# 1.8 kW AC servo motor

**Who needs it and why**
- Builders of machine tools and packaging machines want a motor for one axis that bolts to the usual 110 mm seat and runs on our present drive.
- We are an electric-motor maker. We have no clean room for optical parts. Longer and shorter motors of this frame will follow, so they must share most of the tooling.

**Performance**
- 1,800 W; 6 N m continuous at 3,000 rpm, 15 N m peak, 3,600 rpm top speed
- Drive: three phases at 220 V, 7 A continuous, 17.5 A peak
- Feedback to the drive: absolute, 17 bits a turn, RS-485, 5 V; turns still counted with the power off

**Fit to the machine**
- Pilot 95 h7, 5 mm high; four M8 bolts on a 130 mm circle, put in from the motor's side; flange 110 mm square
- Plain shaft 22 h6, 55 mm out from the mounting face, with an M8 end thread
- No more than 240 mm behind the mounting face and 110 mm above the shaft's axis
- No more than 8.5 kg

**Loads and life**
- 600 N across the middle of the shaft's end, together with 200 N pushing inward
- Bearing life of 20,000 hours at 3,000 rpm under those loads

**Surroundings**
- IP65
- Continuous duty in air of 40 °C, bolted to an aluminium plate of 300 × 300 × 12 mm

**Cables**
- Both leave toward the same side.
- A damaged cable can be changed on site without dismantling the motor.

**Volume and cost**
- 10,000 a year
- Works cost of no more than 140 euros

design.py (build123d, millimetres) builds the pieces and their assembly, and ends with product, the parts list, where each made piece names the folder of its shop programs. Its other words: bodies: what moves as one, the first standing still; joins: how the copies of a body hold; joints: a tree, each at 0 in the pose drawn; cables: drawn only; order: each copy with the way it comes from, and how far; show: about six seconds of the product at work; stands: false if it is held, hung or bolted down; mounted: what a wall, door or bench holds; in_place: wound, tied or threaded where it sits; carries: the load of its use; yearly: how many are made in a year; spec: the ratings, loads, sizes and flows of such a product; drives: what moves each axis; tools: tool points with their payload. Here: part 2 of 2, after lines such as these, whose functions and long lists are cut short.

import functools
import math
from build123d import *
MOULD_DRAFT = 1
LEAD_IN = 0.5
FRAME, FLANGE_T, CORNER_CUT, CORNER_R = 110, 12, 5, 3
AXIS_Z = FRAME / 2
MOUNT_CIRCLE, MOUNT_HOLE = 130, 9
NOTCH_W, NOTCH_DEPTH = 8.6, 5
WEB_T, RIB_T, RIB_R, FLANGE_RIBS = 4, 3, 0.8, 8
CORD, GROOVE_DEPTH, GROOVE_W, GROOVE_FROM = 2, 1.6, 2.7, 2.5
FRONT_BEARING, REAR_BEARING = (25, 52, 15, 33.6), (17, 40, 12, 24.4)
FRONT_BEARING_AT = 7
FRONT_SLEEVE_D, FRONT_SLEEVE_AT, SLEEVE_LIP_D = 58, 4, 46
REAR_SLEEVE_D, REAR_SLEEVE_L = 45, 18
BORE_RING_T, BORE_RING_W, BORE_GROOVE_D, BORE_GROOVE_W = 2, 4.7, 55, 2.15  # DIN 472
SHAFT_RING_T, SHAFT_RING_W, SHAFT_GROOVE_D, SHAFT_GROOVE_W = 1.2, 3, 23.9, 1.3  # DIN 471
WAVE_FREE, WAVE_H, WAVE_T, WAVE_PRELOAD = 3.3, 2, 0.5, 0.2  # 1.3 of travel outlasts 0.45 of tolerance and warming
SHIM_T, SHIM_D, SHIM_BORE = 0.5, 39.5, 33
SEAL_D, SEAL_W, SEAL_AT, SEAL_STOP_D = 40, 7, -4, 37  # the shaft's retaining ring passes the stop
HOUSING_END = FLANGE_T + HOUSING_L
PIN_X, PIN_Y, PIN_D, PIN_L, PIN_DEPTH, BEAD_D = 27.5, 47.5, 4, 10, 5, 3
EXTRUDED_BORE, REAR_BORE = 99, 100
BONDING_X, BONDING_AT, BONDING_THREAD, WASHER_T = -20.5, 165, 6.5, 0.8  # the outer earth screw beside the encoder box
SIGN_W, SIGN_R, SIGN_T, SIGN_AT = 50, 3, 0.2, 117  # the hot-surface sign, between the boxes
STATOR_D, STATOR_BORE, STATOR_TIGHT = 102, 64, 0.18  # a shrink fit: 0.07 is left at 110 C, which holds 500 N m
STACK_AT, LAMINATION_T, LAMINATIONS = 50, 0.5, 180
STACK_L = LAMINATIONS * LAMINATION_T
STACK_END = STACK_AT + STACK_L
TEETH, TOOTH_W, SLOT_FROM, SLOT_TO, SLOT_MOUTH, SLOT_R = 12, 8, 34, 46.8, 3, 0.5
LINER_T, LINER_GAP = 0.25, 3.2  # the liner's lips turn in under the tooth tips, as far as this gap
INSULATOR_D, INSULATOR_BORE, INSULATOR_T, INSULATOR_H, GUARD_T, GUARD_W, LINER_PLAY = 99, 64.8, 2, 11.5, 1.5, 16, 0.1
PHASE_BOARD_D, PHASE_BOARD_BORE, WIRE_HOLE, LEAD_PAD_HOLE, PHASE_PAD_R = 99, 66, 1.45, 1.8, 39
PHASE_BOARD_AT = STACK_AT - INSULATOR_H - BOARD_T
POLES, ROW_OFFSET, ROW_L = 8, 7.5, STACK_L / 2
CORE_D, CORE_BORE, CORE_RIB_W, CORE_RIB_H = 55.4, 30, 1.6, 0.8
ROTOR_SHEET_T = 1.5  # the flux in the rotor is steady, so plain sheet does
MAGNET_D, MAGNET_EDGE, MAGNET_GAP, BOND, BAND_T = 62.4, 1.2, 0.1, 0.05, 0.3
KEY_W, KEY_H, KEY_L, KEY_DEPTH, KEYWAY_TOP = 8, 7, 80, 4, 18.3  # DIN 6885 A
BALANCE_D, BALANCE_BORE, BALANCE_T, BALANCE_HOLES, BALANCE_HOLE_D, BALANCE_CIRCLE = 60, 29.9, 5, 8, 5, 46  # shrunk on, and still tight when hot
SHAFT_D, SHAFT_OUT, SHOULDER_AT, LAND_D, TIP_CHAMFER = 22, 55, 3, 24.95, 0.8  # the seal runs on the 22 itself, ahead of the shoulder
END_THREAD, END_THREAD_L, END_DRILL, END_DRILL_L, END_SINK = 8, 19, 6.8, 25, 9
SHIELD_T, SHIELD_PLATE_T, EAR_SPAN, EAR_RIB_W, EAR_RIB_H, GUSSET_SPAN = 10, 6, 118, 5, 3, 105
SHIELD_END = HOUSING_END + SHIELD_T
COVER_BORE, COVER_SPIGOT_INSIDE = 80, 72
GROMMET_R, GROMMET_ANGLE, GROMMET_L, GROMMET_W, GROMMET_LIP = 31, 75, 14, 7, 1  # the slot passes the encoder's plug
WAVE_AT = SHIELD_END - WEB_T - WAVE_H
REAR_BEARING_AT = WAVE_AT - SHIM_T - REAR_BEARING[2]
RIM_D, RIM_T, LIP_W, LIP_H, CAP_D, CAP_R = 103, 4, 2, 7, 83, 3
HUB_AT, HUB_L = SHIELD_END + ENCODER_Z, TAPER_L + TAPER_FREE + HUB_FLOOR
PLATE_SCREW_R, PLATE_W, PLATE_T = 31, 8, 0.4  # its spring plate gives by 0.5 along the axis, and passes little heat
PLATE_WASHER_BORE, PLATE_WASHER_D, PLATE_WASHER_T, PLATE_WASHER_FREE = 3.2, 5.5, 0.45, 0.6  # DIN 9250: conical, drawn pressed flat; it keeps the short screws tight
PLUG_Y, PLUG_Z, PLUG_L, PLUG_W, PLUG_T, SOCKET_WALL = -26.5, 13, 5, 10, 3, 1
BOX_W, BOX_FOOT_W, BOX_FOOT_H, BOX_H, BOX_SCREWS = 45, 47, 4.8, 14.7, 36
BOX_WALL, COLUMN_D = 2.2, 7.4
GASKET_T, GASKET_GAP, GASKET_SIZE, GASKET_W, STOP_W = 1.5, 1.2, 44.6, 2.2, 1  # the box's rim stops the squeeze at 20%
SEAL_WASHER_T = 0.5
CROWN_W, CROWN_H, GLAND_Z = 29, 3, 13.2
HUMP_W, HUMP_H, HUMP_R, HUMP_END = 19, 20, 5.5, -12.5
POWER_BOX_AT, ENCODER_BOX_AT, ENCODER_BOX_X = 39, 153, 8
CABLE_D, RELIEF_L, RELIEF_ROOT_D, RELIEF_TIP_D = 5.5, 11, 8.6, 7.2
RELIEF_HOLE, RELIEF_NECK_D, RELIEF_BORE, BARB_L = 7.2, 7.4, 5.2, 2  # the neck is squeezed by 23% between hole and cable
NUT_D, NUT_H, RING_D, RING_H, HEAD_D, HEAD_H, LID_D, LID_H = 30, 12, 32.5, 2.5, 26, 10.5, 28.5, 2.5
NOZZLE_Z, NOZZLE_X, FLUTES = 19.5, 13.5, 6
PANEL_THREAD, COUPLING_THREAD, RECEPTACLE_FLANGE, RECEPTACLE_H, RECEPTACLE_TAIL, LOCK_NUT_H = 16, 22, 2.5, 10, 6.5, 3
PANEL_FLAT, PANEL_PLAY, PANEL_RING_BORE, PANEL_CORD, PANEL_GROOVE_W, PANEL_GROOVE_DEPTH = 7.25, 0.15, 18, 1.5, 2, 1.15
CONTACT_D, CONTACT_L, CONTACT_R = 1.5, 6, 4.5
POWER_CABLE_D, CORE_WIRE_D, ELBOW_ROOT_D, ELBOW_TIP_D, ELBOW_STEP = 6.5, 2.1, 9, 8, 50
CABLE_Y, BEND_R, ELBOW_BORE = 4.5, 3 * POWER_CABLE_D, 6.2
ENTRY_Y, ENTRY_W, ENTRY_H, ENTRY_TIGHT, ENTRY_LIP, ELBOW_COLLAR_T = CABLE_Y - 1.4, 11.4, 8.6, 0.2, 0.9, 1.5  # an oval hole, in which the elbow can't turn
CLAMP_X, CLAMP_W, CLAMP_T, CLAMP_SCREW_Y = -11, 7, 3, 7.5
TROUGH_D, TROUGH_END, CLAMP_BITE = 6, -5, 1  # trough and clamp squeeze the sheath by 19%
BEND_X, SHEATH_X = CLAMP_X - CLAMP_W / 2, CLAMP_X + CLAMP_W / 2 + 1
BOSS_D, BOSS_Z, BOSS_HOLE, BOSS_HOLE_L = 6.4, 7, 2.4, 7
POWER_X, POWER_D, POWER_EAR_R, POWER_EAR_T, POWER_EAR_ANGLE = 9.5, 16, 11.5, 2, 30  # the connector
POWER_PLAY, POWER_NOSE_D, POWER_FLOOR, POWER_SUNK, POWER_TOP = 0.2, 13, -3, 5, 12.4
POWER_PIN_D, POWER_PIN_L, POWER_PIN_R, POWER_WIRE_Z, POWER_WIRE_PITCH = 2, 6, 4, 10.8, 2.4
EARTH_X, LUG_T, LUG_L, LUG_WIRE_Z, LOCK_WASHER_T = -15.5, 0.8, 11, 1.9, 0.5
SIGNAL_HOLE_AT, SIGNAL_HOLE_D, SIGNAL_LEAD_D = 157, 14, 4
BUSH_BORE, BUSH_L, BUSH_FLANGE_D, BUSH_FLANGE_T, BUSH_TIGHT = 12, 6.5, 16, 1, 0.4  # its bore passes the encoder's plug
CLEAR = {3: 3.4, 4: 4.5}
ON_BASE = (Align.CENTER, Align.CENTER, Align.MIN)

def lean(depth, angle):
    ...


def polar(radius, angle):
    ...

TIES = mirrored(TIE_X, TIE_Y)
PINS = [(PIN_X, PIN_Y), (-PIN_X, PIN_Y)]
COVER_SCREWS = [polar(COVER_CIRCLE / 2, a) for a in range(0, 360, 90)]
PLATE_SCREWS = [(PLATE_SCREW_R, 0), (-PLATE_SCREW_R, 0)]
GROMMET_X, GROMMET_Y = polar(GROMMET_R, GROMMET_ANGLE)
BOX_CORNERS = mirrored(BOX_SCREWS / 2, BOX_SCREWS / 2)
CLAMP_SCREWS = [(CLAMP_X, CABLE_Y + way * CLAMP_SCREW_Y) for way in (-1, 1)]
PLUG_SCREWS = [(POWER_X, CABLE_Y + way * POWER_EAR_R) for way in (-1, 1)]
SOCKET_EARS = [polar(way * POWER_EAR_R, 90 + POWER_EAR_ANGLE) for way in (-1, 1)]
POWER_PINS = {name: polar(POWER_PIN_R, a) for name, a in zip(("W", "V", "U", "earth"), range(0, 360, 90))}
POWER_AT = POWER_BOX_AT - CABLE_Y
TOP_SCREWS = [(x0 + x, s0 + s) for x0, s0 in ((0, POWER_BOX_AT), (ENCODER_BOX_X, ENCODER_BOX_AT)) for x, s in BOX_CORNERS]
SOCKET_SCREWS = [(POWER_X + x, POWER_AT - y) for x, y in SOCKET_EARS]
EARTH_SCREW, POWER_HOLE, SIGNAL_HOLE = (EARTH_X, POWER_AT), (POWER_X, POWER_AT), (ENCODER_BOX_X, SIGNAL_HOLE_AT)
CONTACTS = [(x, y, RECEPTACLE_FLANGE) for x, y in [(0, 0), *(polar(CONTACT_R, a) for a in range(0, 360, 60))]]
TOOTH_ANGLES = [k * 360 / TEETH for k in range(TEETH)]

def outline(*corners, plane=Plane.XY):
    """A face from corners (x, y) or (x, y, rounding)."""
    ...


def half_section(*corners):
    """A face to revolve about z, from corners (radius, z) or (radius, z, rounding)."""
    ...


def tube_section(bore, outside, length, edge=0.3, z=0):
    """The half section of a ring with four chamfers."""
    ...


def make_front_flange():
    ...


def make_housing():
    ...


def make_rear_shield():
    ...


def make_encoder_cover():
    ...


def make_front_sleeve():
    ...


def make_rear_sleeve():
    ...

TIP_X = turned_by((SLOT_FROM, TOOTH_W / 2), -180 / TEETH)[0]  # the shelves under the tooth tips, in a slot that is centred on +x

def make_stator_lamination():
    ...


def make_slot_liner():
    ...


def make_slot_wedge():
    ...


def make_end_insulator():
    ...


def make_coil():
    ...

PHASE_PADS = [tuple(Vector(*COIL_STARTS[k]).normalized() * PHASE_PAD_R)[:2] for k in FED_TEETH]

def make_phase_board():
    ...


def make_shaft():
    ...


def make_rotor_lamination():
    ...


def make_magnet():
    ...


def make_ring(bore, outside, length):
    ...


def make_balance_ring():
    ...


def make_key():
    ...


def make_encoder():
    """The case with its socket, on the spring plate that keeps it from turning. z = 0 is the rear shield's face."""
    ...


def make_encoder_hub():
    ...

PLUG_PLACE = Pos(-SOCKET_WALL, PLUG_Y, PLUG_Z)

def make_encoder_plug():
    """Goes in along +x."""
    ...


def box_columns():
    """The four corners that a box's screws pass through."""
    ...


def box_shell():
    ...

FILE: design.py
def crown(wall):
    """The power box's vaulted top, the hump over the cable's entry and the trough for its sheath; with a wall, the room under them."""
    radius, trough_r = (CROWN_W ** 2 / 4 + CROWN_H ** 2) / (2 * CROWN_H), TROUGH_D / 2 + BOX_WALL - wall
    springing = BOX_H - wall - 1
    with BuildPart() as trough:
        with BuildSketch(Plane.XY.offset(GLAND_Z)) as plan:
            with Locations((TROUGH_END - BOX_W / 2, 0)):
                SlotCenterToCenter(BOX_W, 2 * trough_r)
        extrude(amount=-2 * BOX_WALL * bool(wall) - 0.3, taper=-MOULD_DRAFT)
        revolve(split(plan.sketch, Plane.XZ, Keep.BOTTOM, mode=Mode.PRIVATE), Axis((0, 0, GLAND_Z), (1, 0, 0)), 180)
    with BuildPart() as vault:
        with BuildSketch(Plane.XY.offset(springing)):
            with Locations((HUMP_END - wall - BOX_W / 2, ENTRY_Y)):
                RectangleRounded(BOX_W, HUMP_W - 2 * wall, HUMP_R + 1 - wall)
        extrude(amount=HUMP_H - wall - springing, taper=MOULD_DRAFT)
        fillet(vault.edges().group_by(Axis.Z)[-1], HUMP_R - wall)
        with Locations((0, CABLE_Y)):
            add(trough.part)
        with BuildSketch(Plane.XZ):
            with Locations((0, BOX_H + CROWN_H - radius)):
                Circle(radius - wall)
            with Locations((0, springing)):
                Rectangle(CROWN_W - wall / 2, 2 * CROWN_H, align=(Align.CENTER, Align.MIN), mode=Mode.INTERSECT)
        extrude(amount=BOX_W, both=True)
        with BuildSketch():
            Rectangle(BOX_W - 2 * wall, BOX_W - 2 * wall)
        extrude(amount=2 * BOX_H, taper=MOULD_DRAFT, mode=Mode.INTERSECT)
    return vault.part


GLAND_X = -BOX_W / 2 + lean(GLAND_Z, MOULD_DRAFT)


def entry_section(x, grown=0):
    """The oval of the power cable's entry, across x."""
    with BuildSketch(Plane.YZ.offset(x)) as oval:
        with Locations((ENTRY_Y, 0)):
            SlotOverall(ENTRY_W + 2 * grown, ENTRY_H + 2 * grown)
    return oval.sketch


def entry_hole():
    with BuildPart() as hole:
        extrude(Pos(0, 0, GLAND_Z) * entry_section(GLAND_X + BOX_WALL + 0.5), -BOX_W)
    return hole.part


def make_power_box():
    shell, outside, inside, entry = box_shell(), crown(0), crown(BOX_WALL), entry_hole()
    with BuildPart() as bosses:  # for the clamp and the plug; they hang from the ceiling
        with Locations(*[(x, y, BOSS_Z) for x, y in CLAMP_SCREWS + PLUG_SCREWS]):
            Cone(BOSS_D / 2, BOSS_D / 2 + lean(BOX_H, MOULD_DRAFT), BOX_H, align=ON_BASE)
        with BuildSketch(Plane.XZ):
            Polygon((-BOX_W, 0), (BOX_W, 0), (BOX_W, BOX_H - 1), (CROWN_W / 2, BOX_H - 1), (0, BOX_H + CROWN_H - 0.5), (-CROWN_W / 2, BOX_H - 1), (-BOX_W, BOX_H - 1), align=None)
        extrude(amount=BOX_W, both=True, mode=Mode.INTERSECT)
    with BuildPart() as box:
        add(shell)
        add(outside)
        add(inside, mode=Mode.SUBTRACT)
        add(bosses.part)
        with Locations(*[(x, y, BOSS_Z) for x, y in CLAMP_SCREWS + PLUG_SCREWS]):
            Cone(BOSS_HOLE / 2, BOSS_HOLE / 2 - lean(BOSS_HOLE_L, 0.6), BOSS_HOLE_L, align=ON_BASE, mode=Mode.SUBTRACT)
        add(entry, mode=Mode.SUBTRACT)
    return box.part


def make_cable_clamp():
    """A bar that seats on its two bosses, with a hollow jaw that presses the sheath up into the trough."""
    axis_z = CLAMP_T + GLAND_Z - BOSS_Z
    jaw_z, hollow_r = axis_z + CLAMP_BITE - POWER_CABLE_D / 2, CLAMP_W / 2 - BOX_WALL + 0.2
    with BuildPart() as clamp:
        with BuildSketch():
            RectangleRounded(CLAMP_W + 1, 2 * CLAMP_SCREW_Y + CLAMP_W, 2)
        extrude(amount=CLAMP_T, taper=MOULD_DRAFT)
        with BuildSketch(Plane.XY.offset(CLAMP_T)):
            RectangleRounded(CLAMP_W, CLAMP_W + 0.6, 0.5)
        extrude(amount=axis_z - CLAMP_T - 1, taper=MOULD_DRAFT)
        with Locations(Pos(0, 0, axis_z + CLAMP_BITE) * Rot(0, 90, 0)):
            Cylinder(POWER_CABLE_D / 2, 2 * CLAMP_W, mode=Mode.SUBTRACT)
        Cone(hollow_r, hollow_r - lean(jaw_z, MOULD_DRAFT), jaw_z - BOX_WALL, align=ON_BASE, mode=Mode.SUBTRACT)
        with Locations((0, CLAMP_SCREW_Y), (0, -CLAMP_SCREW_Y)):
            Hole(CLEAR[3] / 2)
    return clamp.part


def make_encoder_box():
    shell = box_shell()
    with BuildPart() as box:
        add(shell)
        with BuildSketch():  # the flat keeps the receptacle from turning
            Circle(PANEL_THREAD / 2 + PANEL_PLAY)
            with Locations((PANEL_FLAT + PANEL_PLAY, 0)):
                Rectangle(PANEL_THREAD, PANEL_THREAD, align=(Align.MIN, Align.CENTER), mode=Mode.SUBTRACT)
        extrude(amount=BOX_H, mode=Mode.SUBTRACT)
    return box.part


def make_box_gasket():
    columns = box_columns()
    with BuildPart() as gasket:
        with BuildSketch():
            Rectangle(GASKET_SIZE, GASKET_SIZE)
            Rectangle(GASKET_SIZE - 2 * GASKET_W, GASKET_SIZE - 2 * GASKET_W, mode=Mode.SUBTRACT)
            add(columns)
            RectangleRounded(GASKET_SIZE, GASKET_SIZE, (GASKET_SIZE - BOX_SCREWS) / 2, mode=Mode.INTERSECT)
            with Locations(*BOX_CORNERS):
                Circle(CLEAR[3] / 2, mode=Mode.SUBTRACT)
        extrude(amount=GASKET_T)
    return gasket.part


def relief_corners(length):
    """A strain relief's barb, neck, collar and taper, as (radius, length out from the wall)."""
    root_r, neck_r, inner_end = RELIEF_ROOT_D / 2, RELIEF_NECK_D / 2, -BOX_WALL - BARB_L
    return [(RELIEF_BORE / 2, inner_end), (RELIEF_HOLE / 2 - 0.2, inner_end), (root_r, -BOX_WALL - 0.6), (root_r, -BOX_WALL), (neck_r, -BOX_WALL), (neck_r, 0),
            (root_r, 0), (root_r - 0.1, 3), (root_r - 0.4, 3), (RELIEF_TIP_D / 2, length), (RELIEF_BORE / 2, length)]


def make_strain_relief():
    with BuildPart() as relief:
        revolve(half_section(*relief_corners(RELIEF_L)), Axis.Z)
    return relief.part


def cable_bend(d, start, end):
    """A round body along the power cable's bend, which turns it from -x at 0 degrees to -y at 90."""
    centre = Pos(BEND_X, CABLE_Y - BEND_R)
    with BuildPart() as bend:
        with BuildSketch(Plane(centre * Rot(0, 0, start) * Plane.YZ.location)):
            with Locations((BEND_R, 0)):
                Circle(d / 2)
        revolve(axis=Axis(centre.position, (0, 0, 1)), revolution_arc=end - start)
    return bend.part


def make_elbow_relief():
    """Seals the power cable in the box's wall and leads it rearward. Its x and y are the box's; z = 0 is the cable's height."""
    root, tip, bore = cable_bend(ELBOW_ROOT_D, 0, ELBOW_STEP), cable_bend(ELBOW_TIP_D, ELBOW_STEP, 90), cable_bend(ELBOW_BORE, 0, 100)
    collar, neck = entry_section(GLAND_X, ENTRY_LIP), entry_section(GLAND_X, ENTRY_TIGHT / 2)
    with BuildPart() as elbow:
        add(root)
        add(tip)
        split(bisect_by=Plane.YZ.offset(GLAND_X), keep=Keep.BOTTOM)
        extrude(collar, -ELBOW_COLLAR_T)
        extrude(neck, BOX_WALL)
        with BuildSketch(Plane.YZ.offset(GLAND_X + BOX_WALL)):  # the barb catches at the oval's ends
            with Locations((ENTRY_Y, 0)):
                SlotOverall(ENTRY_W + 2 * ENTRY_LIP, ENTRY_H + 2 * ENTRY_TIGHT)
        extrude(amount=BARB_L, taper=25)
        add(bore, mode=Mode.SUBTRACT)
    return elbow.part


def make_receptacle():
    with BuildPart() as receptacle:
        revolve(half_section(
            (0, -RECEPTACLE_TAIL), (PANEL_THREAD / 2, -RECEPTACLE_TAIL), (PANEL_THREAD / 2, 0), (HEAD_D / 2, 0), (HEAD_D / 2, RECEPTACLE_FLANGE),
            (COUPLING_THREAD / 2, RECEPTACLE_FLANGE), (COUPLING_THREAD / 2, RECEPTACLE_H), (PANEL_THREAD / 2 + 1, RECEPTACLE_H),
            (PANEL_THREAD / 2 + 1, RECEPTACLE_FLANGE), (0, RECEPTACLE_FLANGE)), Axis.Z)
        with Locations(*CONTACTS):
            Cylinder(CONTACT_D / 2, CONTACT_L, align=ON_BASE)
        with BuildSketch():  # O-ring groove under the flange
            Circle(PANEL_RING_BORE / 2 + PANEL_GROOVE_W)
            Circle(PANEL_RING_BORE / 2, mode=Mode.SUBTRACT)
        extrude(amount=PANEL_GROOVE_DEPTH, mode=Mode.SUBTRACT)
        with Locations((PANEL_FLAT, 0)):
            Box(PANEL_THREAD, PANEL_THREAD, RECEPTACLE_TAIL, align=(Align.MIN, Align.CENTER, Align.MAX), mode=Mode.SUBTRACT)
    return receptacle.part


def make_receptacle_nut():
    with BuildPart() as nut:
        with BuildSketch():
            RegularPolygon(10, 6, major_radius=False)
            Circle(PANEL_THREAD / 2, mode=Mode.SUBTRACT)
        extrude(amount=LOCK_NUT_H)
    return nut.part


def make_angle_plug():
    head, lid = NUT_H + RING_H, NUT_H + RING_H + HEAD_H
    with BuildPart() as plug:
        revolve(half_section(
            (HEAD_D / 2 + 0.3, 0.3), (NUT_D / 2, 0.3), (NUT_D / 2, NUT_H), (RING_D / 2, NUT_H, 0.5), (RING_D / 2, head, 0.5), (HEAD_D / 2, head), (HEAD_D / 2, lid),
            (LID_D / 2, lid, 0.5), (LID_D / 2, lid + LID_H, 0.8), (0, lid + LID_H), (0, lid), (NOZZLE_X - BOX_WALL, lid), (NOZZLE_X - BOX_WALL, head), (0, head),
            (0, RECEPTACLE_H), (COUPLING_THREAD / 2, RECEPTACLE_H), (COUPLING_THREAD / 2, RECEPTACLE_FLANGE + 0.5), (HEAD_D / 2 + 0.3, RECEPTACLE_FLANGE + 0.5)), Axis.Z)
        with Locations((0, 0, RECEPTACLE_FLANGE + 0.5)):  # the insert with its seven sockets
            Cylinder(PANEL_THREAD / 2 + 0.8, RECEPTACLE_H, align=ON_BASE)
        with Locations(*CONTACTS):
            Cylinder(CONTACT_D / 2, CONTACT_L + 0.5, align=ON_BASE, mode=Mode.SUBTRACT)
        for d, z, height in ((NUT_D, 0, NUT_H), (HEAD_D, head, HEAD_H)):  # finger flutes
            with Locations((0, 0, z)), PolarLocations(d / 2 + 5.3, FLUTES, 30):
                Cylinder(6, height, align=ON_BASE, mode=Mode.SUBTRACT)
        with BuildSketch(Plane(origin=(-NOZZLE_X, 0, NOZZLE_Z), z_dir=(1, 0, 0))):
            Circle(RELIEF_ROOT_D / 2 + 0.3)
        extrude(amount=BOX_WALL)
        with Locations(Pos(-NOZZLE_X, 0, NOZZLE_Z) * Rot(0, 90, 0)):
            Cylinder(RELIEF_HOLE / 2, 2 * BOX_WALL, align=ON_BASE, mode=Mode.SUBTRACT)
        with Locations(Pos(BOX_WALL - NOZZLE_X, 0, NOZZLE_Z) * Rot(0, 90, 0)):
            Cylinder(RELIEF_ROOT_D / 2 + 0.3, 2 * BOX_WALL, align=ON_BASE, mode=Mode.SUBTRACT)
        with BuildSketch(Plane.YZ):  # its own clamp for the sheath
            with Locations((0, head + HEAD_H / 2)):
                Rectangle(2 * CABLE_D, HEAD_H)
            with Locations((0, NOZZLE_Z)):
                Circle(CABLE_D / 2 - 0.4, mode=Mode.SUBTRACT)
        extrude(amount=-CABLE_D)
    return plug.part


def make_power_socket():
    """Four pins in a keyed shroud, sunk into the housing. Like the plug, it has the box's z."""
    r, bore_r, seat, top = POWER_D / 2 - POWER_PLAY / 4, POWER_NOSE_D / 2 + POWER_PLAY, -GASKET_GAP, BOSS_Z - CLAMP_T - POWER_PLAY
    bottom = seat - POWER_SUNK
    with BuildPart() as socket:
        with BuildSketch(Plane.XY.offset(seat)):
            SlotCenterToCenter(2 * POWER_EAR_R, BOSS_D, rotation=90 + POWER_EAR_ANGLE)
            Circle(r - 0.5, mode=Mode.SUBTRACT)
            with Locations(*SOCKET_EARS):
                Circle(CLEAR[3] / 2, mode=Mode.SUBTRACT)
        extrude(amount=POWER_EAR_T)
        revolve(half_section((0, bottom), (r - LEAD_IN, bottom), (r, bottom + LEAD_IN), (r, top), (bore_r + LEAD_IN, top), (bore_r, top - LEAD_IN), (bore_r, POWER_FLOOR), (0, POWER_FLOOR)), Axis.Z)
        with Locations(*[(x, y, POWER_FLOOR) for x, y in POWER_PINS.values()]):
            Cylinder(POWER_PIN_D / 2, POWER_PIN_L, align=ON_BASE)
        with Locations(Rot(0, 0, 45) * Pos(bore_r, 0, POWER_FLOOR)):  # key
            Box(2, 1.6, POWER_PIN_L, align=ON_BASE)
    return socket.part


CORE_ENTRIES = {core: (k - 1.5) * POWER_WIRE_PITCH for k, core in enumerate(("earth", "U", "V", "W"))}
CORE_ENTRY_X = 1 - POWER_D / 2


def make_power_plug():
    """Four crimped sockets in a keyed nose; the cores enter from the side."""
    r, nose_r, shoulder, tip = POWER_D / 2, POWER_NOSE_D / 2, BOSS_Z - CLAMP_T, POWER_FLOOR + LEAD_IN
    with BuildPart() as plug:
        revolve(half_section((0, tip), (nose_r - LEAD_IN, tip), (nose_r, tip + LEAD_IN), (nose_r, shoulder), (r, shoulder), (r, POWER_TOP), (0, POWER_TOP)), Axis.Z)
        with BuildSketch(Plane.XY.offset(shoulder)):
            SlotCenterToCenter(2 * POWER_EAR_R, BOSS_D, rotation=90)
            with Locations((0, POWER_EAR_R), (0, -POWER_EAR_R)):
                Circle(CLEAR[3] / 2, mode=Mode.SUBTRACT)
        extrude(amount=CLAMP_T)
        with Locations(*[(x, y, tip) for x, y in POWER_PINS.values()]):
            Cylinder(POWER_PIN_D / 2, POWER_PIN_L, align=ON_BASE, mode=Mode.SUBTRACT)
        with Locations(Rot(0, 0, 45) * Pos(nose_r, 0, tip)):  # keyway
            Box(2, 1.6 + 2 * POWER_PLAY, POWER_PIN_L, align=ON_BASE, mode=Mode.SUBTRACT)
        with BuildSketch(Plane.YZ.offset(CORE_ENTRY_X + 2)):
            with Locations(*[(y, POWER_WIRE_Z) for y in CORE_ENTRIES.values()]):
                Circle(CORE_WIRE_D / 2 + 0.05)
        extrude(amount=-r, mode=Mode.SUBTRACT)
    return plug.part


def make_earth_lug():
    with BuildPart() as lug:
        with BuildSketch():
            Circle(4)
            Rectangle(LUG_L - 1, 3, align=(Align.MIN, Align.CENTER))
            Circle(CLEAR[4] / 2, mode=Mode.SUBTRACT)
        extrude(amount=LUG_T)
        with BuildSketch(Plane.YZ.offset(LUG_L)):  # crimp barrel
            with Locations((0, LUG_WIRE_Z)):
                Circle(LUG_WIRE_Z - 0.05)
                Circle(CORE_WIRE_D / 2, mode=Mode.SUBTRACT)
        extrude(amount=-5)
    return lug.part


# ---------------------------------------------------------------- standard parts

def make_cap_screw(d, length):
    """ISO 4762."""
    head_d, socket = {3: (5.5, 2.5), 4: (7, 3)}[d]
    with BuildPart() as screw:
        revolve(half_section((0, -length), (0.38 * d, -length), (d / 2, 0.12 * d - length), (d / 2, 0), (head_d / 2, 0), (head_d / 2, 0.9 * d), (0.45 * head_d, d), (0, d)), Axis.Z)
        with BuildSketch(Plane.XY.offset(d)):
            RegularPolygon(socket / 2, 6, major_radius=False)
        extrude(amount=-0.55 * d, mode=Mode.SUBTRACT)
    return screw.part


def make_pan_screw(d, length, head_d, head_h, pointed=False):
    """ISO 7045; pointed, a screw for plastics."""
    tip_r, lead = (0.1 * d, 0.8 * d) if pointed else (0.38 * d, 0.12 * d)
    with BuildPart() as screw:
        revolve(half_section((0, -length), (tip_r, -length), (d / 2, lead - length), (d / 2, 0), (head_d / 2, 0), (head_d / 2, 0.55 * head_h), (head_d / 3, head_h), (0, head_h)), Axis.Z)
        with BuildSketch(Plane.XY.offset(head_h)):
            Rectangle(d, d / 4)
            Rectangle(d / 4, d)
        extrude(amount=-head_h / 2, mode=Mode.SUBTRACT)
    return screw.part


def make_spring_pin():
    """ISO 8752."""
    with BuildPart() as pin:
        revolve(tube_section(PIN_D - 1.6, PIN_D, PIN_L, 0.25), Axis.Z)
        Box(0.6, PIN_D, PIN_L, align=(Align.CENTER, Align.MIN, Align.MIN), mode=Mode.SUBTRACT)
    return pin.part


def make_inner_ring(bearing):
    bore, _, width, shoulder = bearing
    with BuildPart() as ring:
        revolve(tube_section(bore, shoulder, width), Axis.Z)
    return ring.part


def make_outer_ring(bearing):
    _, outside, width, shoulder = bearing
    with BuildPart() as ring:
        revolve(tube_section(shoulder + 0.5, outside, width), Axis.Z)
    return ring.part


def make_retaining_ring(groove_d, band, thickness):
    """DIN 471 with a positive band, which stands outward from its groove; DIN 472 with a negative one."""
    r, eye = groove_d / 2, abs(band) * 0.6
    with BuildPart() as ring:
        with BuildSketch():
            Circle(max(r, r + band))
            Circle(min(r, r + band), mode=Mode.SUBTRACT)
            eyes = [polar(r + math.copysign(eye + 0.2, band), 90 + way * 14) for way in (-1, 1)]
            with Locations(*eyes):
                Circle(eye)
                Circle(eye / 2, mode=Mode.SUBTRACT)
            Rectangle(2, groove_d, align=(Align.CENTER, Align.MIN), mode=Mode.SUBTRACT)
        extrude(amount=thickness)
    return ring.part


def make_wave_washer(waves=3):
    swing = (WAVE_H + WAVE_PRELOAD - WAVE_T) / 2
    with BuildPart() as washer:
        with BuildLine():
            rims = [Spline([(*polar(d / 2, a), swing * (1 + math.cos(math.radians(waves * a)))) for a in range(0, 360, 10)], periodic=True) for d in (SHIM_BORE, SHIM_D - 0.5)]
        add(Solid.extrude(Face.make_surface_from_curves(*[rim.edge() for rim in rims]), (0, 0, WAVE_T)))
    return washer.part


def make_o_ring(bore, cord=CORD):
    with BuildPart() as ring:
        Torus((bore + cord) / 2, cord / 2)
    return ring.part


def make_shaft_seal():
    r, lip = SEAL_D / 2, SHAFT_D / 2
    with BuildPart() as seal:
        revolve(half_section(
            (lip + 0.3, 0), (r - 0.4, 0), (r, 0.4), (r, SEAL_W - 0.6), (r - 0.3, SEAL_W), (r - 1.6, SEAL_W), (r - 1.6, 1.6), (lip + 2, 1.6),
            (lip + 2, SEAL_W - 1), (lip + 0.8, SEAL_W - 1), (lip - 0.2, SEAL_W - 2), (lip + 0.8, 2)), Axis.Z)
    return seal.part


def make_grommet():
    """Slit, so that it goes round the lead once the plug is through the shield."""
    with BuildPart() as grommet:
        for z, grown, height in ((0, BUSH_TIGHT, WEB_T), (WEB_T, 2 * GROMMET_LIP, GROMMET_LIP)):
            with BuildSketch(Plane.XY.offset(z)):
                SlotOverall(GROMMET_L + grown, GROMMET_W + grown)
                Circle(SIGNAL_LEAD_D / 2, mode=Mode.SUBTRACT)
                Rectangle(0.2, GROMMET_W, align=(Align.CENTER, Align.MIN), mode=Mode.SUBTRACT)
            extrude(amount=height)
    return grommet.part


def make_lead_bush():
    r, bore_r, flange_r = (SIGNAL_HOLE_D + BUSH_TIGHT) / 2, BUSH_BORE / 2, BUSH_FLANGE_D / 2
    with BuildPart() as bush:
        revolve(half_section(
            (bore_r, -BUSH_L), (r - LEAD_IN, -BUSH_L), (r, 2 * LEAD_IN - BUSH_L), (r, 0), (flange_r, 0), (flange_r, BUSH_FLANGE_T), (bore_r, BUSH_FLANGE_T, 0.8)), Axis.Z)
    return bush.part


def make_lock_washer():
    """DIN 6798 A, pressed flat."""
    with BuildPart() as washer:
        with BuildSketch():
            Circle(4)
            Circle(4.3 / 2, mode=Mode.SUBTRACT)
            with PolarLocations(4, 11):
                Rectangle(2, 0.4, mode=Mode.SUBTRACT)
        extrude(amount=LOCK_WASHER_T)
    return washer.part


def make_hot_sign():
    """A triangle that stands upright for a reader behind the motor."""
    half, height = SIGN_W / 2, SIGN_W * math.sqrt(3) / 2
    with BuildPart() as sign:
        extrude(outline((-half, 0, SIGN_R), (half, 0, SIGN_R), (0, height, SIGN_R)), SIGN_T, dir=(0, 0, 1))
    return sign.part


# ---------------------------------------------------------------- placing

MOTOR = Plane(origin=(0, 0, AXIS_Z), x_dir=(-1, 0, 0), z_dir=(0, 1, 0)).location
FORWARD = Rot(0, 180, 0)


def on_axis(station, x=0, y=0, turn=0):
    return MOTOR * Pos(x, y, station) * Rot(0, 0, turn)


def on_top(x, station, height=0):
    """Upright, above the housing's flat top."""
    return Pos(-x, station, FRAME + height) * Rot(0, 0, 180)


DECK = GASKET_GAP + BOX_H
O_RING_FROM = GROOVE_FROM + GROOVE_W / 2
SIDEWAYS, UPWARD = Rot(0, -90, 0), Rot(180, 0, 0)
IN_POWER_BOX = on_top(0, POWER_BOX_AT, GASKET_GAP)
ROW_SHEETS = round(ROW_L / ROTOR_SHEET_T)

if __name__ == "__main__":
    lamination, liner, wedge, insulator, coil = make_stator_lamination(), make_slot_liner(), make_slot_wedge(), make_end_insulator(), make_coil()
    rotor_sheet, magnet, balance_ring, gasket, seal_washer = make_rotor_lamination(), make_magnet(), make_balance_ring(), make_box_gasket(), make_ring(3.2, 7, SEAL_WASHER_T)
    tie_screw, cover_screw, box_screw = make_cap_screw(4, 16), make_cap_screw(4, 12), make_cap_screw(3, 20)
    small_screw, boss_screw, pin = make_cap_screw(3, 6), make_pan_screw(2.9, 9.5, 5.5, 2.4, pointed=True), make_spring_pin()

    plate_washer = make_ring(PLATE_WASHER_BORE, PLATE_WASHER_D, PLATE_WASHER_T)
    assembly = Compound(children=[
        on_axis(FLANGE_T) * make_housing(),  # Housing-1
        on_axis(0) * make_front_flange(),  # Front flange-1
        on_axis(HOUSING_END) * make_rear_shield(),  # Rear shield-1
        on_axis(SHIELD_END) * make_encoder_cover(),  # Encoder cover-1
        *[on_axis(NOTCH_DEPTH, x, y) * FORWARD * tie_screw for x, y in TIES],  # Flange screw
        *[on_axis(HOUSING_END + SHIELD_PLATE_T, x, y) * tie_screw for x, y in TIES],  # Shield screw
        *[on_axis(HOUSING_END + SHIELD_PLATE_T - PIN_L, x, y) * pin for x, y in PINS],  # Spring pin
        on_axis(FLANGE_T - SHIELD_PLATE_T, *PINS[0]) * pin,  # Flange pin-1
        *[on_axis(SHIELD_END + RIM_T, x, y) * cover_screw for x, y in COVER_SCREWS],  # Cover screw
        on_axis(FLANGE_T + O_RING_FROM) * make_o_ring(STATOR_D - 2 * GROOVE_DEPTH),  # Flange O-ring-1
        on_axis(HOUSING_END - O_RING_FROM) * make_o_ring(REAR_BORE - 2 * GROOVE_DEPTH),  # Shield O-ring-1
        on_axis(SHIELD_END + O_RING_FROM) * make_o_ring(COVER_BORE - 2 * GROOVE_DEPTH),  # Cover O-ring-1
        *[on_axis(STACK_AT + k * LAMINATION_T) * lamination for k in range(LAMINATIONS)],  # Stator lamination
        *[on_axis(STACK_AT - INSULATOR_T, turn=a + 180 / TEETH) * liner for a in TOOTH_ANGLES],  # Slot liner
        *[on_axis(STACK_AT + ROW_L, turn=a + 180 / TEETH) * Pos(TIP_X + LINER_T, 0) * Rot(90, 90, 0) * wedge for a in TOOTH_ANGLES],  # Slot wedge
        on_axis(STACK_AT) * FORWARD * insulator,  # End insulator-1
        on_axis(STACK_END) * insulator,  # End insulator-2
        *[on_axis(STACK_AT, turn=a) * coil for a in TOOTH_ANGLES],  # Coil
        on_axis(PHASE_BOARD_AT) * make_phase_board(),  # Phase board-1
        on_axis(0) * make_shaft(),  # Shaft-1
        on_axis(STACK_AT + ROW_L, y=CORE_BORE / 2 - KEY_DEPTH) * make_key(),  # Rotor key-1
        *[on_axis(STACK_AT + ROW_L) * row * Pos(0, 0, k * ROTOR_SHEET_T) * rotor_sheet for row in (FORWARD, Pos()) for k in range(ROW_SHEETS)],  # Rotor lamination
        *[on_axis(STACK_AT + row * ROW_L + MAGNET_GAP, turn=(k + 0.5) * 360 / POLES + (row - 0.5) * ROW_OFFSET) * magnet for row in (0, 1) for k in range(POLES)],  # Magnet
        on_axis(STACK_AT) * make_ring(MAGNET_D, MAGNET_D + 2 * BAND_T, STACK_L),  # Rotor band-1
        *[on_axis(s) * balance_ring for s in (STACK_AT - BALANCE_T, STACK_END)],  # Balance ring
        on_axis(FRONT_SLEEVE_AT) * make_front_sleeve(),  # Front sleeve-1
        on_axis(FRONT_BEARING_AT) * make_inner_ring(FRONT_BEARING),  # Front bearing inner-1
        on_axis(FRONT_BEARING_AT) * make_outer_ring(FRONT_BEARING),  # Front bearing outer-1
        on_axis(FRONT_BEARING_AT + FRONT_BEARING[2]) * make_retaining_ring(BORE_GROOVE_D, -BORE_RING_W, BORE_RING_T),  # Bore retaining ring-1
        on_axis(FRONT_BEARING_AT - SHAFT_RING_T) * make_retaining_ring(SHAFT_GROOVE_D, SHAFT_RING_W, SHAFT_RING_T),  # Shaft retaining ring-1
        on_axis(SEAL_AT) * make_shaft_seal(),  # Shaft seal-1
        on_axis(SHIELD_END - WEB_T - REAR_SLEEVE_L) * make_rear_sleeve(),  # Rear sleeve-1
        on_axis(REAR_BEARING_AT) * make_inner_ring(REAR_BEARING),  # Rear bearing inner-1
        on_axis(REAR_BEARING_AT) * make_outer_ring(REAR_BEARING),  # Rear bearing outer-1
        on_axis(WAVE_AT - SHIM_T) * make_ring(SHIM_BORE, SHIM_D, SHIM_T),  # Shim-1
        on_axis(WAVE_AT - WAVE_PRELOAD / 2) * make_wave_washer(),  # Wave washer-1
        on_axis(SHIELD_END) * make_encoder(),  # Encoder-1
        on_axis(HUB_AT) * make_encoder_hub(),  # Encoder hub-1
        on_axis(HUB_AT + HUB_L) * cover_screw,  # Hub screw-1
        *[on_axis(SHIELD_END + PLATE_T, x, y) * plate_washer for x, y in PLATE_SCREWS],  # Plate lock washer
        *[on_axis(SHIELD_END + PLATE_T + PLATE_WASHER_T, x, y) * small_screw for x, y in PLATE_SCREWS],  # Plate screw
        on_axis(SHIELD_END) * PLUG_PLACE * make_encoder_plug(),  # Encoder plug-1
        on_axis(SHIELD_END - WEB_T, GROMMET_X, GROMMET_Y, GROMMET_ANGLE - 90) * make_grommet(),  # Grommet-1
        on_top(*SIGNAL_HOLE) * make_lead_bush(),  # Lead bush-1
        on_top(*POWER_HOLE, GASKET_GAP) * make_power_socket(),  # Power socket-1
        *[on_top(x, s, POWER_EAR_T) * small_screw for x, s in SOCKET_SCREWS],  # Socket screw
        on_top(*EARTH_SCREW) * make_earth_lug(),  # Earth lug-1
        on_top(*EARTH_SCREW, LUG_T) * make_lock_washer(),  # Lock washer-1
        on_top(*EARTH_SCREW, LUG_T + LOCK_WASHER_T) * make_pan_screw(4, 6, 8, 3.1),  # Earth screw-1
        on_top(BONDING_X, BONDING_AT) * make_ring(4.3, 9, WASHER_T),  # Bonding washer-1
        on_top(BONDING_X, BONDING_AT, WASHER_T) * make_cap_screw(4, 6),  # Bonding screw-1
        on_top(0, SIGN_AT) * make_hot_sign(),  # Hot-surface sign-1
        on_top(0, POWER_BOX_AT) * gasket,  # Box gasket-1
        on_top(ENCODER_BOX_X, ENCODER_BOX_AT) * gasket,  # Box gasket-2
        IN_POWER_BOX * make_power_box(),  # Power box-1
        IN_POWER_BOX * Pos(POWER_X, CABLE_Y) * make_power_plug(),  # Power plug-1
        IN_POWER_BOX * Pos(CLAMP_X, CABLE_Y, BOSS_Z - CLAMP_T) * make_cable_clamp(),  # Cable clamp-1
        *[IN_POWER_BOX * Pos(x, y, BOSS_Z - CLAMP_T) * UPWARD * boss_screw for x, y in CLAMP_SCREWS],  # Clamp screw
        *[IN_POWER_BOX * Pos(x, y, BOSS_Z - CLAMP_T) * UPWARD * boss_screw for x, y in PLUG_SCREWS],  # Plug screw
        on_top(ENCODER_BOX_X, ENCODER_BOX_AT, GASKET_GAP) * make_encoder_box(),  # Encoder box-1
        *[on_top(x, s, DECK) * seal_washer for x, s in TOP_SCREWS],  # Sealing washer
        *[on_top(x, s, DECK + SEAL_WASHER_T) * box_screw for x, s in TOP_SCREWS],  # Box screw
        on_top(ENCODER_BOX_X, ENCODER_BOX_AT, DECK + PANEL_GROOVE_DEPTH / 2) * make_o_ring(PANEL_RING_BORE, PANEL_CORD),  # Receptacle O-ring-1
        on_top(ENCODER_BOX_X, ENCODER_BOX_AT, DECK) * make_receptacle(),  # Receptacle-1
        on_top(ENCODER_BOX_X, ENCODER_BOX_AT, DECK - BOX_WALL - LOCK_NUT_H) * make_receptacle_nut(),  # Receptacle nut-1
        on_top(ENCODER_BOX_X, ENCODER_BOX_AT, DECK) * make_angle_plug(),  # Angle plug-1
        IN_POWER_BOX * Pos(0, 0, GLAND_Z) * make_elbow_relief(),  # Elbow relief-1
        on_top(ENCODER_BOX_X - NOZZLE_X, ENCODER_BOX_AT, DECK + NOZZLE_Z) * SIDEWAYS * make_strain_relief(),  # Strain relief-1
    ])


def copies(name, count):
    return [f"{name}-{k + 1}" for k in range(count)]


def made(folder, material, finish, **more):
    return {"folder": folder, "material": material, "finish": finish, **more}


def bought(name, material, finish, grams, **more):
    return {"bought": name, "material": material, "finish": finish, "grams": grams, **more}


def thread(male, d, pitch, start, end):
    return {"male": male, "d": d, "pitch": pitch, "from": [0, 0, start], "to": [0, 0, end]}


def put(names, way, travel, **more):
    return {"put": [names] if isinstance(names, str) else names, "from": way, "travel": travel, **more}


def wire(d, finish, *points):
    """A cable through (x, station, height over the axis, direction), with x as on the pieces."""
    return {"d": d, "finish": finish, "through": [["frame", [-x, s, AXIS_Z + y], [-u, v, w]] for x, s, y, (u, v, w) in points]}


FRONT, REAR, ABOVE, BELOW = [0, -1, 0], [0, 1, 0], [0, 0, 1], [0, 0, -1]
STACK, LINERS, COILS, MAGNETS = copies("Stator lamination", LAMINATIONS), copies("Slot liner", TEETH), copies("Coil", TEETH), copies("Magnet", 2 * POLES)
WEDGES, ROTOR_SHEETS = copies("Slot wedge", TEETH), copies("Rotor lamination", 2 * ROW_SHEETS)
ROWS = [ROTOR_SHEETS[:ROW_SHEETS], ROTOR_SHEETS[ROW_SHEETS:]]
ENCODER = "absolute servo encoder 48 mm with own bearings, 9 mm 1:10 taper bore and spring plate, 17 bit and 16 bit of turns, RS-485, 5 V 0.1 A, 60 uA on battery, 120 C"

# The cables' ways, as (x, station, height over the axis, direction)
INWARD, OUTWARD, AFT, DOWN = (1, 0, 0), (-1, 0, 0), (0, 1, 0), (0, 0, -1)
BOX_BASE_H = AXIS_Z + GASKET_GAP
GLAND_H, NOZZLE_H, PLUG_WALL_X = BOX_BASE_H + GLAND_Z, AXIS_Z + DECK + NOZZLE_Z, ENCODER_BOX_X - NOZZLE_X
COLOURS = {"U": "red plastic", "V": "blue plastic", "W": "black plastic", "earth": "#9acd32 plastic"}
POWER_CABLE = [
    (SHEATH_X, POWER_AT, GLAND_H, OUTWARD),
    *[(BEND_X - polar(BEND_R, a)[1], POWER_AT + BEND_R - polar(BEND_R, a)[0], GLAND_H, (*polar(1, 180 - a), 0)) for a in (0, 30, 60, 90)],
    (-34.5, 100, 70, (-0.05, 1, 0.03)), (-44, 130, 71, (-0.7, 1, -0.1)), (-60, 146, 62, (-1, 0.8, -1.1)), (-66, 156, 45, (0.05, 0.45, -1)), (-61, 163, 29, (0.55, 0.4, -1))]
ENCODER_CABLE = [
    (ENCODER_BOX_X + 1, ENCODER_BOX_AT, NOZZLE_H, OUTWARD), (PLUG_WALL_X - RELIEF_L, ENCODER_BOX_AT, NOZZLE_H, OUTWARD), (-38, 155, 89, (-1, 0.15, -0.2)),
    (-59, 161, 76, (-1, 0.3, -1.1)), (-68, 168, 51, (0, 0.2, -1)), (-65, 171, 34, (0.3, 0.15, -1)), (-60, 173, 20, (0.4, 0.1, -1))]
CORE_PLACES = {"earth": (-1, -1), "U": (-1, 1), "V": (1, 1), "W": (1, -1)}  # in the sheath: forward, and up
LEAD_LANES = {"U": (37.5, 25), "V": (40.5, 27.5), "W": (43.5, 30)}  # radius and station at which each lead runs round the winding
SAG = 1 - math.cos(math.pi / 4)  # of its radius, half way round a quarter bend
LOOP_IN = PLUG_Z - GROMMET_LIP
LOOP_AT, LOOP_X, LOOP_R = SHIELD_END + PLUG_Z, GROMMET_X - LOOP_IN, (GROMMET_Y - PLUG_Y) / 2
ENCODER_LEAD = [  # from the receptacle through bush and grommet; half a turn round the encoder is slack for lifting box or shield
    (ENCODER_BOX_X, ENCODER_BOX_AT, AXIS_Z + DECK - RECEPTACLE_TAIL, DOWN), (ENCODER_BOX_X, SIGNAL_HOLE_AT, 50, (0, 0.45, -1)), (GROMMET_X, 165, 37, (0, 0.9, -1)),
    (GROMMET_X, SHIELD_END - 2 * WEB_T, GROMMET_Y, AFT), (GROMMET_X, SHIELD_END + GROMMET_LIP, GROMMET_Y, AFT),
    (GROMMET_X - LOOP_IN * SAG, SHIELD_END + GROMMET_LIP + LOOP_IN * (1 - SAG), GROMMET_Y, (-1, 1, 0)),
    *[(LOOP_X + polar(LOOP_R, a)[0], LOOP_AT, PLUG_Y + LOOP_R + polar(LOOP_R, a)[1], (polar(1, a + 90)[0], 0, polar(1, a + 90)[1])) for a in range(90, 271, 45)],
    (-SOCKET_WALL, LOOP_AT, PLUG_Y, INWARD)]
EARTH_LEAD = [(x, POWER_AT, AXIS_Z + LUG_WIRE_Z, OUTWARD) for x in (POWER_X - POWER_D / 2, EARTH_X + LUG_L - 2)]


def core_way(core):
    """One core of the power cable, from the clamped sheath into the plug."""
    forward, up = (way * CORE_WIRE_D / 2 for way in CORE_PLACES[core])
    return [(SHEATH_X, POWER_AT - forward, GLAND_H + up, INWARD),
            (POWER_X + CORE_ENTRY_X + 2, POWER_AT - CORE_ENTRIES[core], BOX_BASE_H + POWER_WIRE_Z, INWARD)]


def lead_way(phase, pad):
    """One motor lead, from the socket half way round the winding to its pad. Until the rotor is in, it reaches 40 out of the housing."""
    (x, y), (radius, station) = POWER_PINS[phase], LEAD_LANES[phase]
    bend_r, end = PHASE_BOARD_AT - station, math.degrees(math.atan2(pad[1], pad[0]))
    first, bend = 58, math.degrees(bend_r / PHASE_PAD_R)
    places = [*[(radius, first + (end + 3 * bend - first) * k / 5, station, 0) for k in range(6)],
              (PHASE_PAD_R, end + bend, station, 0), (PHASE_PAD_R, end + bend * SAG, station + bend_r * SAG, 1)]
    return [(POWER_X + x, POWER_AT - y, AXIS_Z - POWER_SUNK, DOWN),
            *[(polar(r, a)[0], s, polar(r, a)[1], (polar(1, a - 90)[0], aft, polar(1, a - 90)[1])) for r, a, s, aft in places],
            (pad[0], PHASE_BOARD_AT, pad[1], AFT)]


product = {
    "name": "YS2P 1800 W AC servo motor",
    "yearly": 10000,
    "pieces": {
        "Housing": made("housing", "aluminium 6063-T6", "black paint"),
        "Front flange": made("front_flange", "aluminium A380", "aluminium", inside="black paint"),  # only its front is bare; its back is black like its holes
        "Rear shield": made("rear_shield", "aluminium A380", "black paint"),
        "Encoder cover": made("encoder_cover", "aluminium A380", "black paint"),
        "Front sleeve": made("front_sleeve", "steel C45", "steel"),
        "Rear sleeve": made("rear_sleeve", "steel C45", "steel"),
        "Stator lamination": made("stator_lamination", "electrical steel M400-50A", "steel"),
        "Slot liner": made("slot_liner", "PET", "white plastic", flexible=True),
        "Slot wedge": made("slot_wedge", "PET", "white plastic", flexible=True),
        "End insulator": made("end_insulator", "PBT-GF30 V0", "#e6dcc0 plastic"),
        "Coil": made("coil", "copper", "copper", flexible=True),  # enamelled wire: pliable while it is wound, rigid once varnished
        "Phase board": made("phase_board", "FR4", "green plastic"),
        "Shaft": made("shaft", "steel C45", "steel"),
        "Rotor lamination": made("rotor_lamination", "steel DC01", "steel"),
        "Balance ring": made("balance_ring", "aluminium 6061-T6", "aluminium"),
        "Power box": made("power_box", "PA6-GF30 V0", "black plastic"),
        "Cable clamp": made("cable_clamp", "PA6-GF30 V0", "black plastic"),
        "Encoder box": made("encoder_box", "PA6-GF30 V0", "black plastic"),
        "Box gasket": made("box_gasket", "rubber FKM", "black rubber"),
        "Strain relief": made("strain_relief", "rubber FKM", "black rubber"),
        "Elbow relief": made("elbow_relief", "rubber FKM", "black rubber"),
        "Magnet": bought("NdFeB N38UH arc magnet 20 x 45 x 3.5, nickel plated", "NdFeB", "nickel", 19),  # whether its thin edges bear the peak current of 27 turns at 110 C has to be worked out
        "Rotor band": bought("aramid roving in epoxy", "aramid cord", "#c9a23c plastic", 7),
        "Rotor key": bought("parallel key DIN 6885 A 8x7x80", "steel C45", "steel", 34),
        # Both bearings are ordered sealed (2RS) in fluororubber, with clearance C3 and polyurea grease for 150 C.
        "Front bearing inner": {"bought": "BEARING 6205"},
        "Front bearing outer": {"bought": "BEARING 6205"},
        "Rear bearing inner": {"bought": "BEARING 6203"},
        "Rear bearing outer": {"bought": "BEARING 6203"},
        "Bore retaining ring": bought("internal circlip DIN 472 52x2", "spring steel", "blackened steel", 10, flexible=True),
        "Shaft retaining ring": bought("external circlip DIN 471 25x1.2", "spring steel", "blackened steel", 2, flexible=True),
        "Shim": bought("shim ring 33x39.5x0.5", "spring steel", "steel", 1.5),
        "Wave washer": bought(f"bearing preload wave washer 33x39x{WAVE_T}, free height {WAVE_FREE}, 70 N at {WAVE_H}", "spring steel", "blackened steel", 1.3, flexible=True),
        "Shaft seal": bought("radial shaft seal TC 22x40x7 FKM", "rubber FKM", "black rubber", 9),
        "Flange O-ring": {"bought": "ORING 97x2", "material": "rubber FKM"},
        "Shield O-ring": {"bought": "ORING 95x2", "material": "rubber FKM"},
        "Cover O-ring": {"bought": "ORING 75x2", "material": "rubber FKM"},
        "Receptacle O-ring": {"bought": f"ORING {PANEL_RING_BORE}x{PANEL_CORD}", "material": "rubber FKM"},
        "Sealing washer": {"bought": "NYLON M3", "finish": "black plastic"},  # the boxes' screws go through into the motor
        "Encoder": bought(ENCODER, "aluminium 6061-T6", "aluminium", 70),
        "Encoder hub": bought(ENCODER, "stainless steel 304", "steel", 12),
        "Encoder plug": bought("encoder plug 7-pin, keyed and latching, 125 C", "PA6", "white plastic", 0.2),
        "Grommet": bought("slit oval grommet 14x7 for a 4 mm lead, FKM", "rubber FKM", "black rubber", 0.5),
        "Power socket": bought("motor power connector 3-pole and earth, panel half with pins, 400 V 20 A, 125 C", "PBT-GF30 V0", "black plastic", 5),
        "Power plug": bought("motor power connector 3-pole and earth, crimp half with side entry, 400 V 20 A, 125 C", "PBT-GF30 V0", "black plastic", 6),
        "Earth lug": bought("ring cable lug M4, 1.5 mm2", "copper", "tin", 0.7),
        "Lock washer": bought("toothed lock washer DIN 6798 A4.3", "spring steel", "zinc steel", 0.1),
        "Plate lock washer": bought(f"ribbed lock washer DIN 9250 S3, {PLATE_WASHER_BORE}x{PLATE_WASHER_D}x{PLATE_WASHER_T}, free height {PLATE_WASHER_FREE}", "spring steel", "zinc steel", 0.06),
        "Lead bush": bought("rubber cable bush 14x12, FKM", "rubber FKM", "black rubber", 0.5),
        "Receptacle": bought("circular panel connector 7-pin IP67, 5 A", "zinc", "blackened steel", 16,
                             threads=[thread(True, PANEL_THREAD, 1, 0, -RECEPTACLE_TAIL), thread(True, COUPLING_THREAD, 1, RECEPTACLE_FLANGE, RECEPTACLE_H)]),
        "Receptacle nut": bought("lock nut M16x1", "brass C360", "nickel", 3.5, threads=[thread(False, PANEL_THREAD, 1, 0, LOCK_NUT_H)]),
        "Angle plug": bought("circular angle plug 7-pin IP67 with cable clamp, 5 A", "PA6-GF30", "black plastic", 22,  # its coupling nut turns on its own
                             threads=[thread(False, COUPLING_THREAD, 1, RECEPTACLE_FLANGE + 0.5, RECEPTACLE_H)]),
        # All machine screws go in with thread lock.
        "Flange screw": {"bought": "ISO4762 M4x16", "finish": "zinc steel"},
        "Shield screw": {"bought": "ISO4762 M4x16", "finish": "zinc steel"},
        "Cover screw": {"bought": "ISO4762 M4x12", "finish": "blackened steel"},
        "Box screw": {"bought": "ISO4762 M3x20", "finish": "blackened steel"},
        "Hub screw": {"bought": "ISO4762 M4x12"},
        "Plate screw": {"bought": "ISO4762 M3x6"},
        "Socket screw": {"bought": "ISO4762 M3x6"},
        "Earth screw": {"bought": "ISO7045 M4x6"},
        "Bonding screw": {"bought": "ISO4762 M4x6", "finish": "blackened steel"},
        "Bonding washer": {"bought": "ISO7089 M4"},
        "Hot-surface sign": bought("hot-surface warning sign ISO 7010 W017, side 50, self-adhesive polyester for 150 C", "PET", "#f5c400 plastic", 0.3),
        "Clamp screw": {"bought": "TAPPING 2.9x9.5"},
        "Plug screw": {"bought": "TAPPING 2.9x9.5"},
        "Spring pin": bought("spring pin ISO 8752 4x10", "spring steel", "zinc steel", 0.7),
        "Flange pin": bought("spring pin ISO 8752 4x10", "spring steel", "zinc steel", 0.7),
    },
    "bodies": {
        "frame": ["Housing-1"],
        "rotor": ["Shaft-1", "Rotor key-1", *ROTOR_SHEETS, *MAGNETS, "Rotor band-1", "Balance ring-1", "Balance ring-2", "Front bearing inner-1",
                  "Rear bearing inner-1", "Shaft retaining ring-1", "Encoder hub-1", "Hub screw-1"],
    },
    "joins": [
        *[[a, b, "glue"] for stack in (STACK, *ROWS) for a, b in zip(stack, stack[1:])],  # the stacks are bonded, so no seam shorts their sheets
        *[[name, "Housing-1", "press"] for name in STACK],  # the housing is shrunk on at 200 C, with 0.25 of play
        *[[name, STACK[LAMINATIONS // 2], "glue"] for name in LINERS],  # varnish bonds liners, wedges, insulators and coils to all that they touch
        ["End insulator-1", STACK[0], "glue"], ["End insulator-2", STACK[-1], "glue"],
        *[[name, liner, "glue"] for name, liner in zip(COILS + WEDGES, 2 * LINERS)],
        *[[name, "Phase board-1", "solder"] for name in COILS],
        *[[name, "Shaft-1", "glue"] for name in ROTOR_SHEETS],
        *[[name, "Shaft-1", "press"] for name in ("Balance ring-1", "Balance ring-2", "Front bearing inner-1", "Rear bearing inner-1")],
        *[[name, ROWS[k // POLES][ROW_SHEETS // 2], "glue"] for k, name in enumerate(MAGNETS)],  # each is bonded to its whole row
        ["Rotor band-1", "Magnet-1", "tie"],  # it is wound round all sixteen
        ["Front sleeve-1", "Front flange-1", "press"], ["Rear sleeve-1", "Rear shield-1", "press"], ["Shaft seal-1", "Front flange-1", "press"],
        ["Bore retaining ring-1", "Front sleeve-1", "snap"], ["Shaft retaining ring-1", "Shaft-1", "snap"],
        *[[name, "Housing-1", "press"] for name in ("Spring pin-1", "Spring pin-2", "Flange pin-1", "Lead bush-1")],
        ["Encoder plug-1", "Encoder-1", "press"],  # it also latches
        ["Hot-surface sign-1", "Housing-1", "glue"],
        ["Elbow relief-1", "Power box-1", "snap"], ["Strain relief-1", "Angle plug-1", "snap"], ["Grommet-1", "Rear shield-1", "press"],
    ],
    "joints": [{"name": "shaft", "type": "hinge", "on": "frame", "moves": "rotor", "at": [0, 0, AXIS_Z], "axis": FRONT}],
    "drives": [{"joint": "shaft", "by": ["Coil-1", "Magnet-1"], "rated": 6, "peak": 15, "speed": 21600, "brake": False}],  # all coils and all magnets
    "tools": [{"on": "Shaft-1", "at": [0, -SHAFT_OUT / 2, AXIS_Z], "payload_kg": 61}],  # it has no payload: this is the radial load of 600 N
    "carries": [{"on": ["Shaft-1"], "newtons": 600}],
    # Electrics. The drive, its contactor and the emergency stop stand in the cabinet; the stop drops the contactor, which cuts the drive.
    #   A 16 A breaker feeds the drive, whose current limit and overload model guard cable and winding.
    #   Motor rail: the drive's inverter, three phases of 220 V, 7 A rated and 17.5 A peak. Screened power cable 4 x 1.5 mm2 with thin-wall ETFE cores
    #     (600 V, 150 C) -> power plug -> power socket (20 A) -> leads U, V, W of the same wire -> phase board -> four coils in series for each phase, in star.
    #     The earth core, with the screen, goes by the fourth pin to its own screw in the housing. The bonding screw outside takes the machine's earth strap.
    #     Flange, shield and cover are earthed through their bare joint faces, and the shaft through its bearings.
    #   Encoder rail: 5 V, 0.1 A from the drive; while that is off, the 3.6 V cell in the cable gives the turn counter its 60 uA, for four years.
    #     Encoder cable -> angle plug -> receptacle -> screened lead of three twisted pairs -> keyed plug -> encoder. The seventh pin takes the screen to
    #     the encoder's case, and its spring plate to the rear shield. Angle and overheat alarm go back to the drive's encoder input as RS-485.
    #   There is no brake and no fan. Both cables go on to the cabinet, and are drawn only as far as the body's side
    "cables": [
        wire(POWER_CABLE_D, "black rubber", *POWER_CABLE),
        wire(CABLE_D, "black rubber", *ENCODER_CABLE),
        *[wire(CORE_WIRE_D, colour, *core_way(core)) for core, colour in COLOURS.items()],
        *[wire(CORE_WIRE_D, COLOURS[phase], *lead_way(phase, pad)) for phase, pad in zip("UVW", PHASE_PADS)],
        wire(CORE_WIRE_D, COLOURS["earth"], *EARTH_LEAD),
        wire(SIGNAL_LEAD_D, "grey plastic", *ENCODER_LEAD),
    ],
    "order": [
        {"group": "stator", "steps": [
            {"put": STACK[:1]}, *[put(name, REAR, 5) for name in STACK[1:]],
            put("End insulator-1", FRONT, 10), put("End insulator-2", REAR, 10), put(LINERS, REAR, 110),
            {"put": COILS, "in_place": "wound"}, put(WEDGES, REAR, 110), put("Phase board-1", FRONT, 10)]},
        *[{"group": f"row {k + 1}", "steps": [{"put": row[:1]}, *[put(name, way, 5) for name in row[1:]]]} for k, (row, way) in enumerate(zip(ROWS, (FRONT, REAR)))],
        {"group": "rotor", "steps": [
            {"put": ["Shaft-1"]}, put("Balance ring-1", REAR, 165), put("Rotor key-1", ABOVE, 10), put("@row 1", REAR, 160), put("@row 2", REAR, 115),
            put("Balance ring-2", REAR, 70),
            *[put(name, [-math.cos(a), 0, math.sin(a)], 10) for k, name in enumerate(MAGNETS) for a in [math.radians((k + 0.5) * 360 / POLES + (k // POLES - 0.5) * ROW_OFFSET)]],
            {"put": ["Rotor band-1"], "in_place": "wound"},
            # The rear bearing is pressed on by its inner ring, with the shaft's tip on the anvil.
            put(["Rear bearing inner-1", "Rear bearing outer-1"], REAR, 40)]},
        # The rotor is pressed in by the shoulder behind its cone, while a tube through the seal's bore backs the front bearing's inner ring.
        {"group": "front", "steps": [
            {"put": ["Front flange-1"]}, put("Front sleeve-1", REAR, 30), put(["Front bearing inner-1", "Front bearing outer-1"], REAR, 25),
            put("Bore retaining ring-1", REAR, 10), put("Flange O-ring-1", REAR, 20), put("@rotor", REAR, 90), put("Shaft retaining ring-1", FRONT, 70),
            put("Shaft seal-1", FRONT, 65)]},
        {"group": "rear", "steps": [
            {"put": ["Rear shield-1"]}, put("Rear sleeve-1", FRONT, 25), put("Wave washer-1", FRONT, 25), put("Shim-1", FRONT, 25),
            put("Shield O-ring-1", FRONT, 15), put("Cover O-ring-1", REAR, 10)]},
        # The power cable's end is made up and tested on the bench.
        {"group": "power box", "steps": [
            {"put": ["Power box-1"]}, put("Elbow relief-1", [1, 0, 0], 10), put("Power plug-1", BELOW, 20), put(copies("Plug screw", 2), BELOW, 20),
            put("Cable clamp-1", BELOW, 20), put(copies("Clamp screw", 2), BELOW, 20)]},
        # The receptacle comes with the encoder's lead and plug on it; the plug passes box, nut, bush and shield.
        {"group": "encoder box", "steps": [{"put": ["Encoder box-1"]}, put("Receptacle O-ring-1", ABOVE, 10), put("Receptacle-1", ABOVE, 10), put("Receptacle nut-1", BELOW, 15)]},
        {"group": "plug", "steps": [{"put": ["Angle plug-1"]}, put("Strain relief-1", [1, 0, 0], 10)]},
        {"put": ["Housing-1"]}, put("@stator", FRONT, 150), put("Flange pin-1", FRONT, 10), put(copies("Spring pin", 2), REAR, 10),
        # Both ends are still open while the socket and the encoder box go on and their leads are laid.
        put("Power socket-1", ABOVE, 10), put(copies("Socket screw", 2), ABOVE, 15), put("Earth lug-1", ABOVE, 10), put("Lock washer-1", ABOVE, 10), put("Earth screw-1", ABOVE, 10),
        put("Lead bush-1", ABOVE, 12), put(copies("Box gasket", 2), ABOVE, 15), put("@encoder box", ABOVE, 20),
        put(copies("Sealing washer", 8)[4:], ABOVE, 5), put(copies("Box screw", 8)[4:], ABOVE, 25),
        put("@front", FRONT, 200), put(copies("Flange screw", 4), FRONT, 25),
        put("@rear", REAR, 45), put(copies("Shield screw", 4), REAR, 20), put("Grommet-1", REAR, 15),
        put(["Encoder-1", "Encoder hub-1"], REAR, 25), put("Hub screw-1", REAR, 25),
        put(copies("Plate lock washer", 2), REAR, 25), put(copies("Plate screw", 2), REAR, 25), put("Encoder plug-1", [1, 0, 0], 6),
        put("Encoder cover-1", REAR, 30), put(copies("Cover screw", 4), REAR, 15), put("Bonding washer-1", ABOVE, 20), put("Bonding screw-1", ABOVE, 25),
        put("Hot-surface sign-1", ABOVE, 10),
        put("@power box", ABOVE, 20), put(copies("Sealing washer", 8)[:4], ABOVE, 5), put(copies("Box screw", 8)[:4], ABOVE, 25), put("@plug", ABOVE, 15),
    ],
    "show": [{"move": {"shaft": 90}, "seconds": 0.8}, {"move": {"shaft": 180}, "seconds": 0.8}, {"move": {"shaft": 1260}, "seconds": 2.4, "steady": True}, {"move": {"shaft": 0}, "seconds": 2}],
    "stands": False,
    "mounted": ["Front flange-1"],
    "spec": {
        "grams": 7200,
        "mates": [["Front flange-1", f"PCD {MOUNT_CIRCLE}"], ["Shaft-1", f"M{END_THREAD}"]],
        "volts": 220, "watts": 1800, "ip": 65,
        "loads": [{"joint": "shaft", "newton_metres": 15}, {"on": "Shaft-1", "newtons": 200, "way": REAR, "at": [0, -SHAFT_OUT, AXIS_Z]}],
    },
}
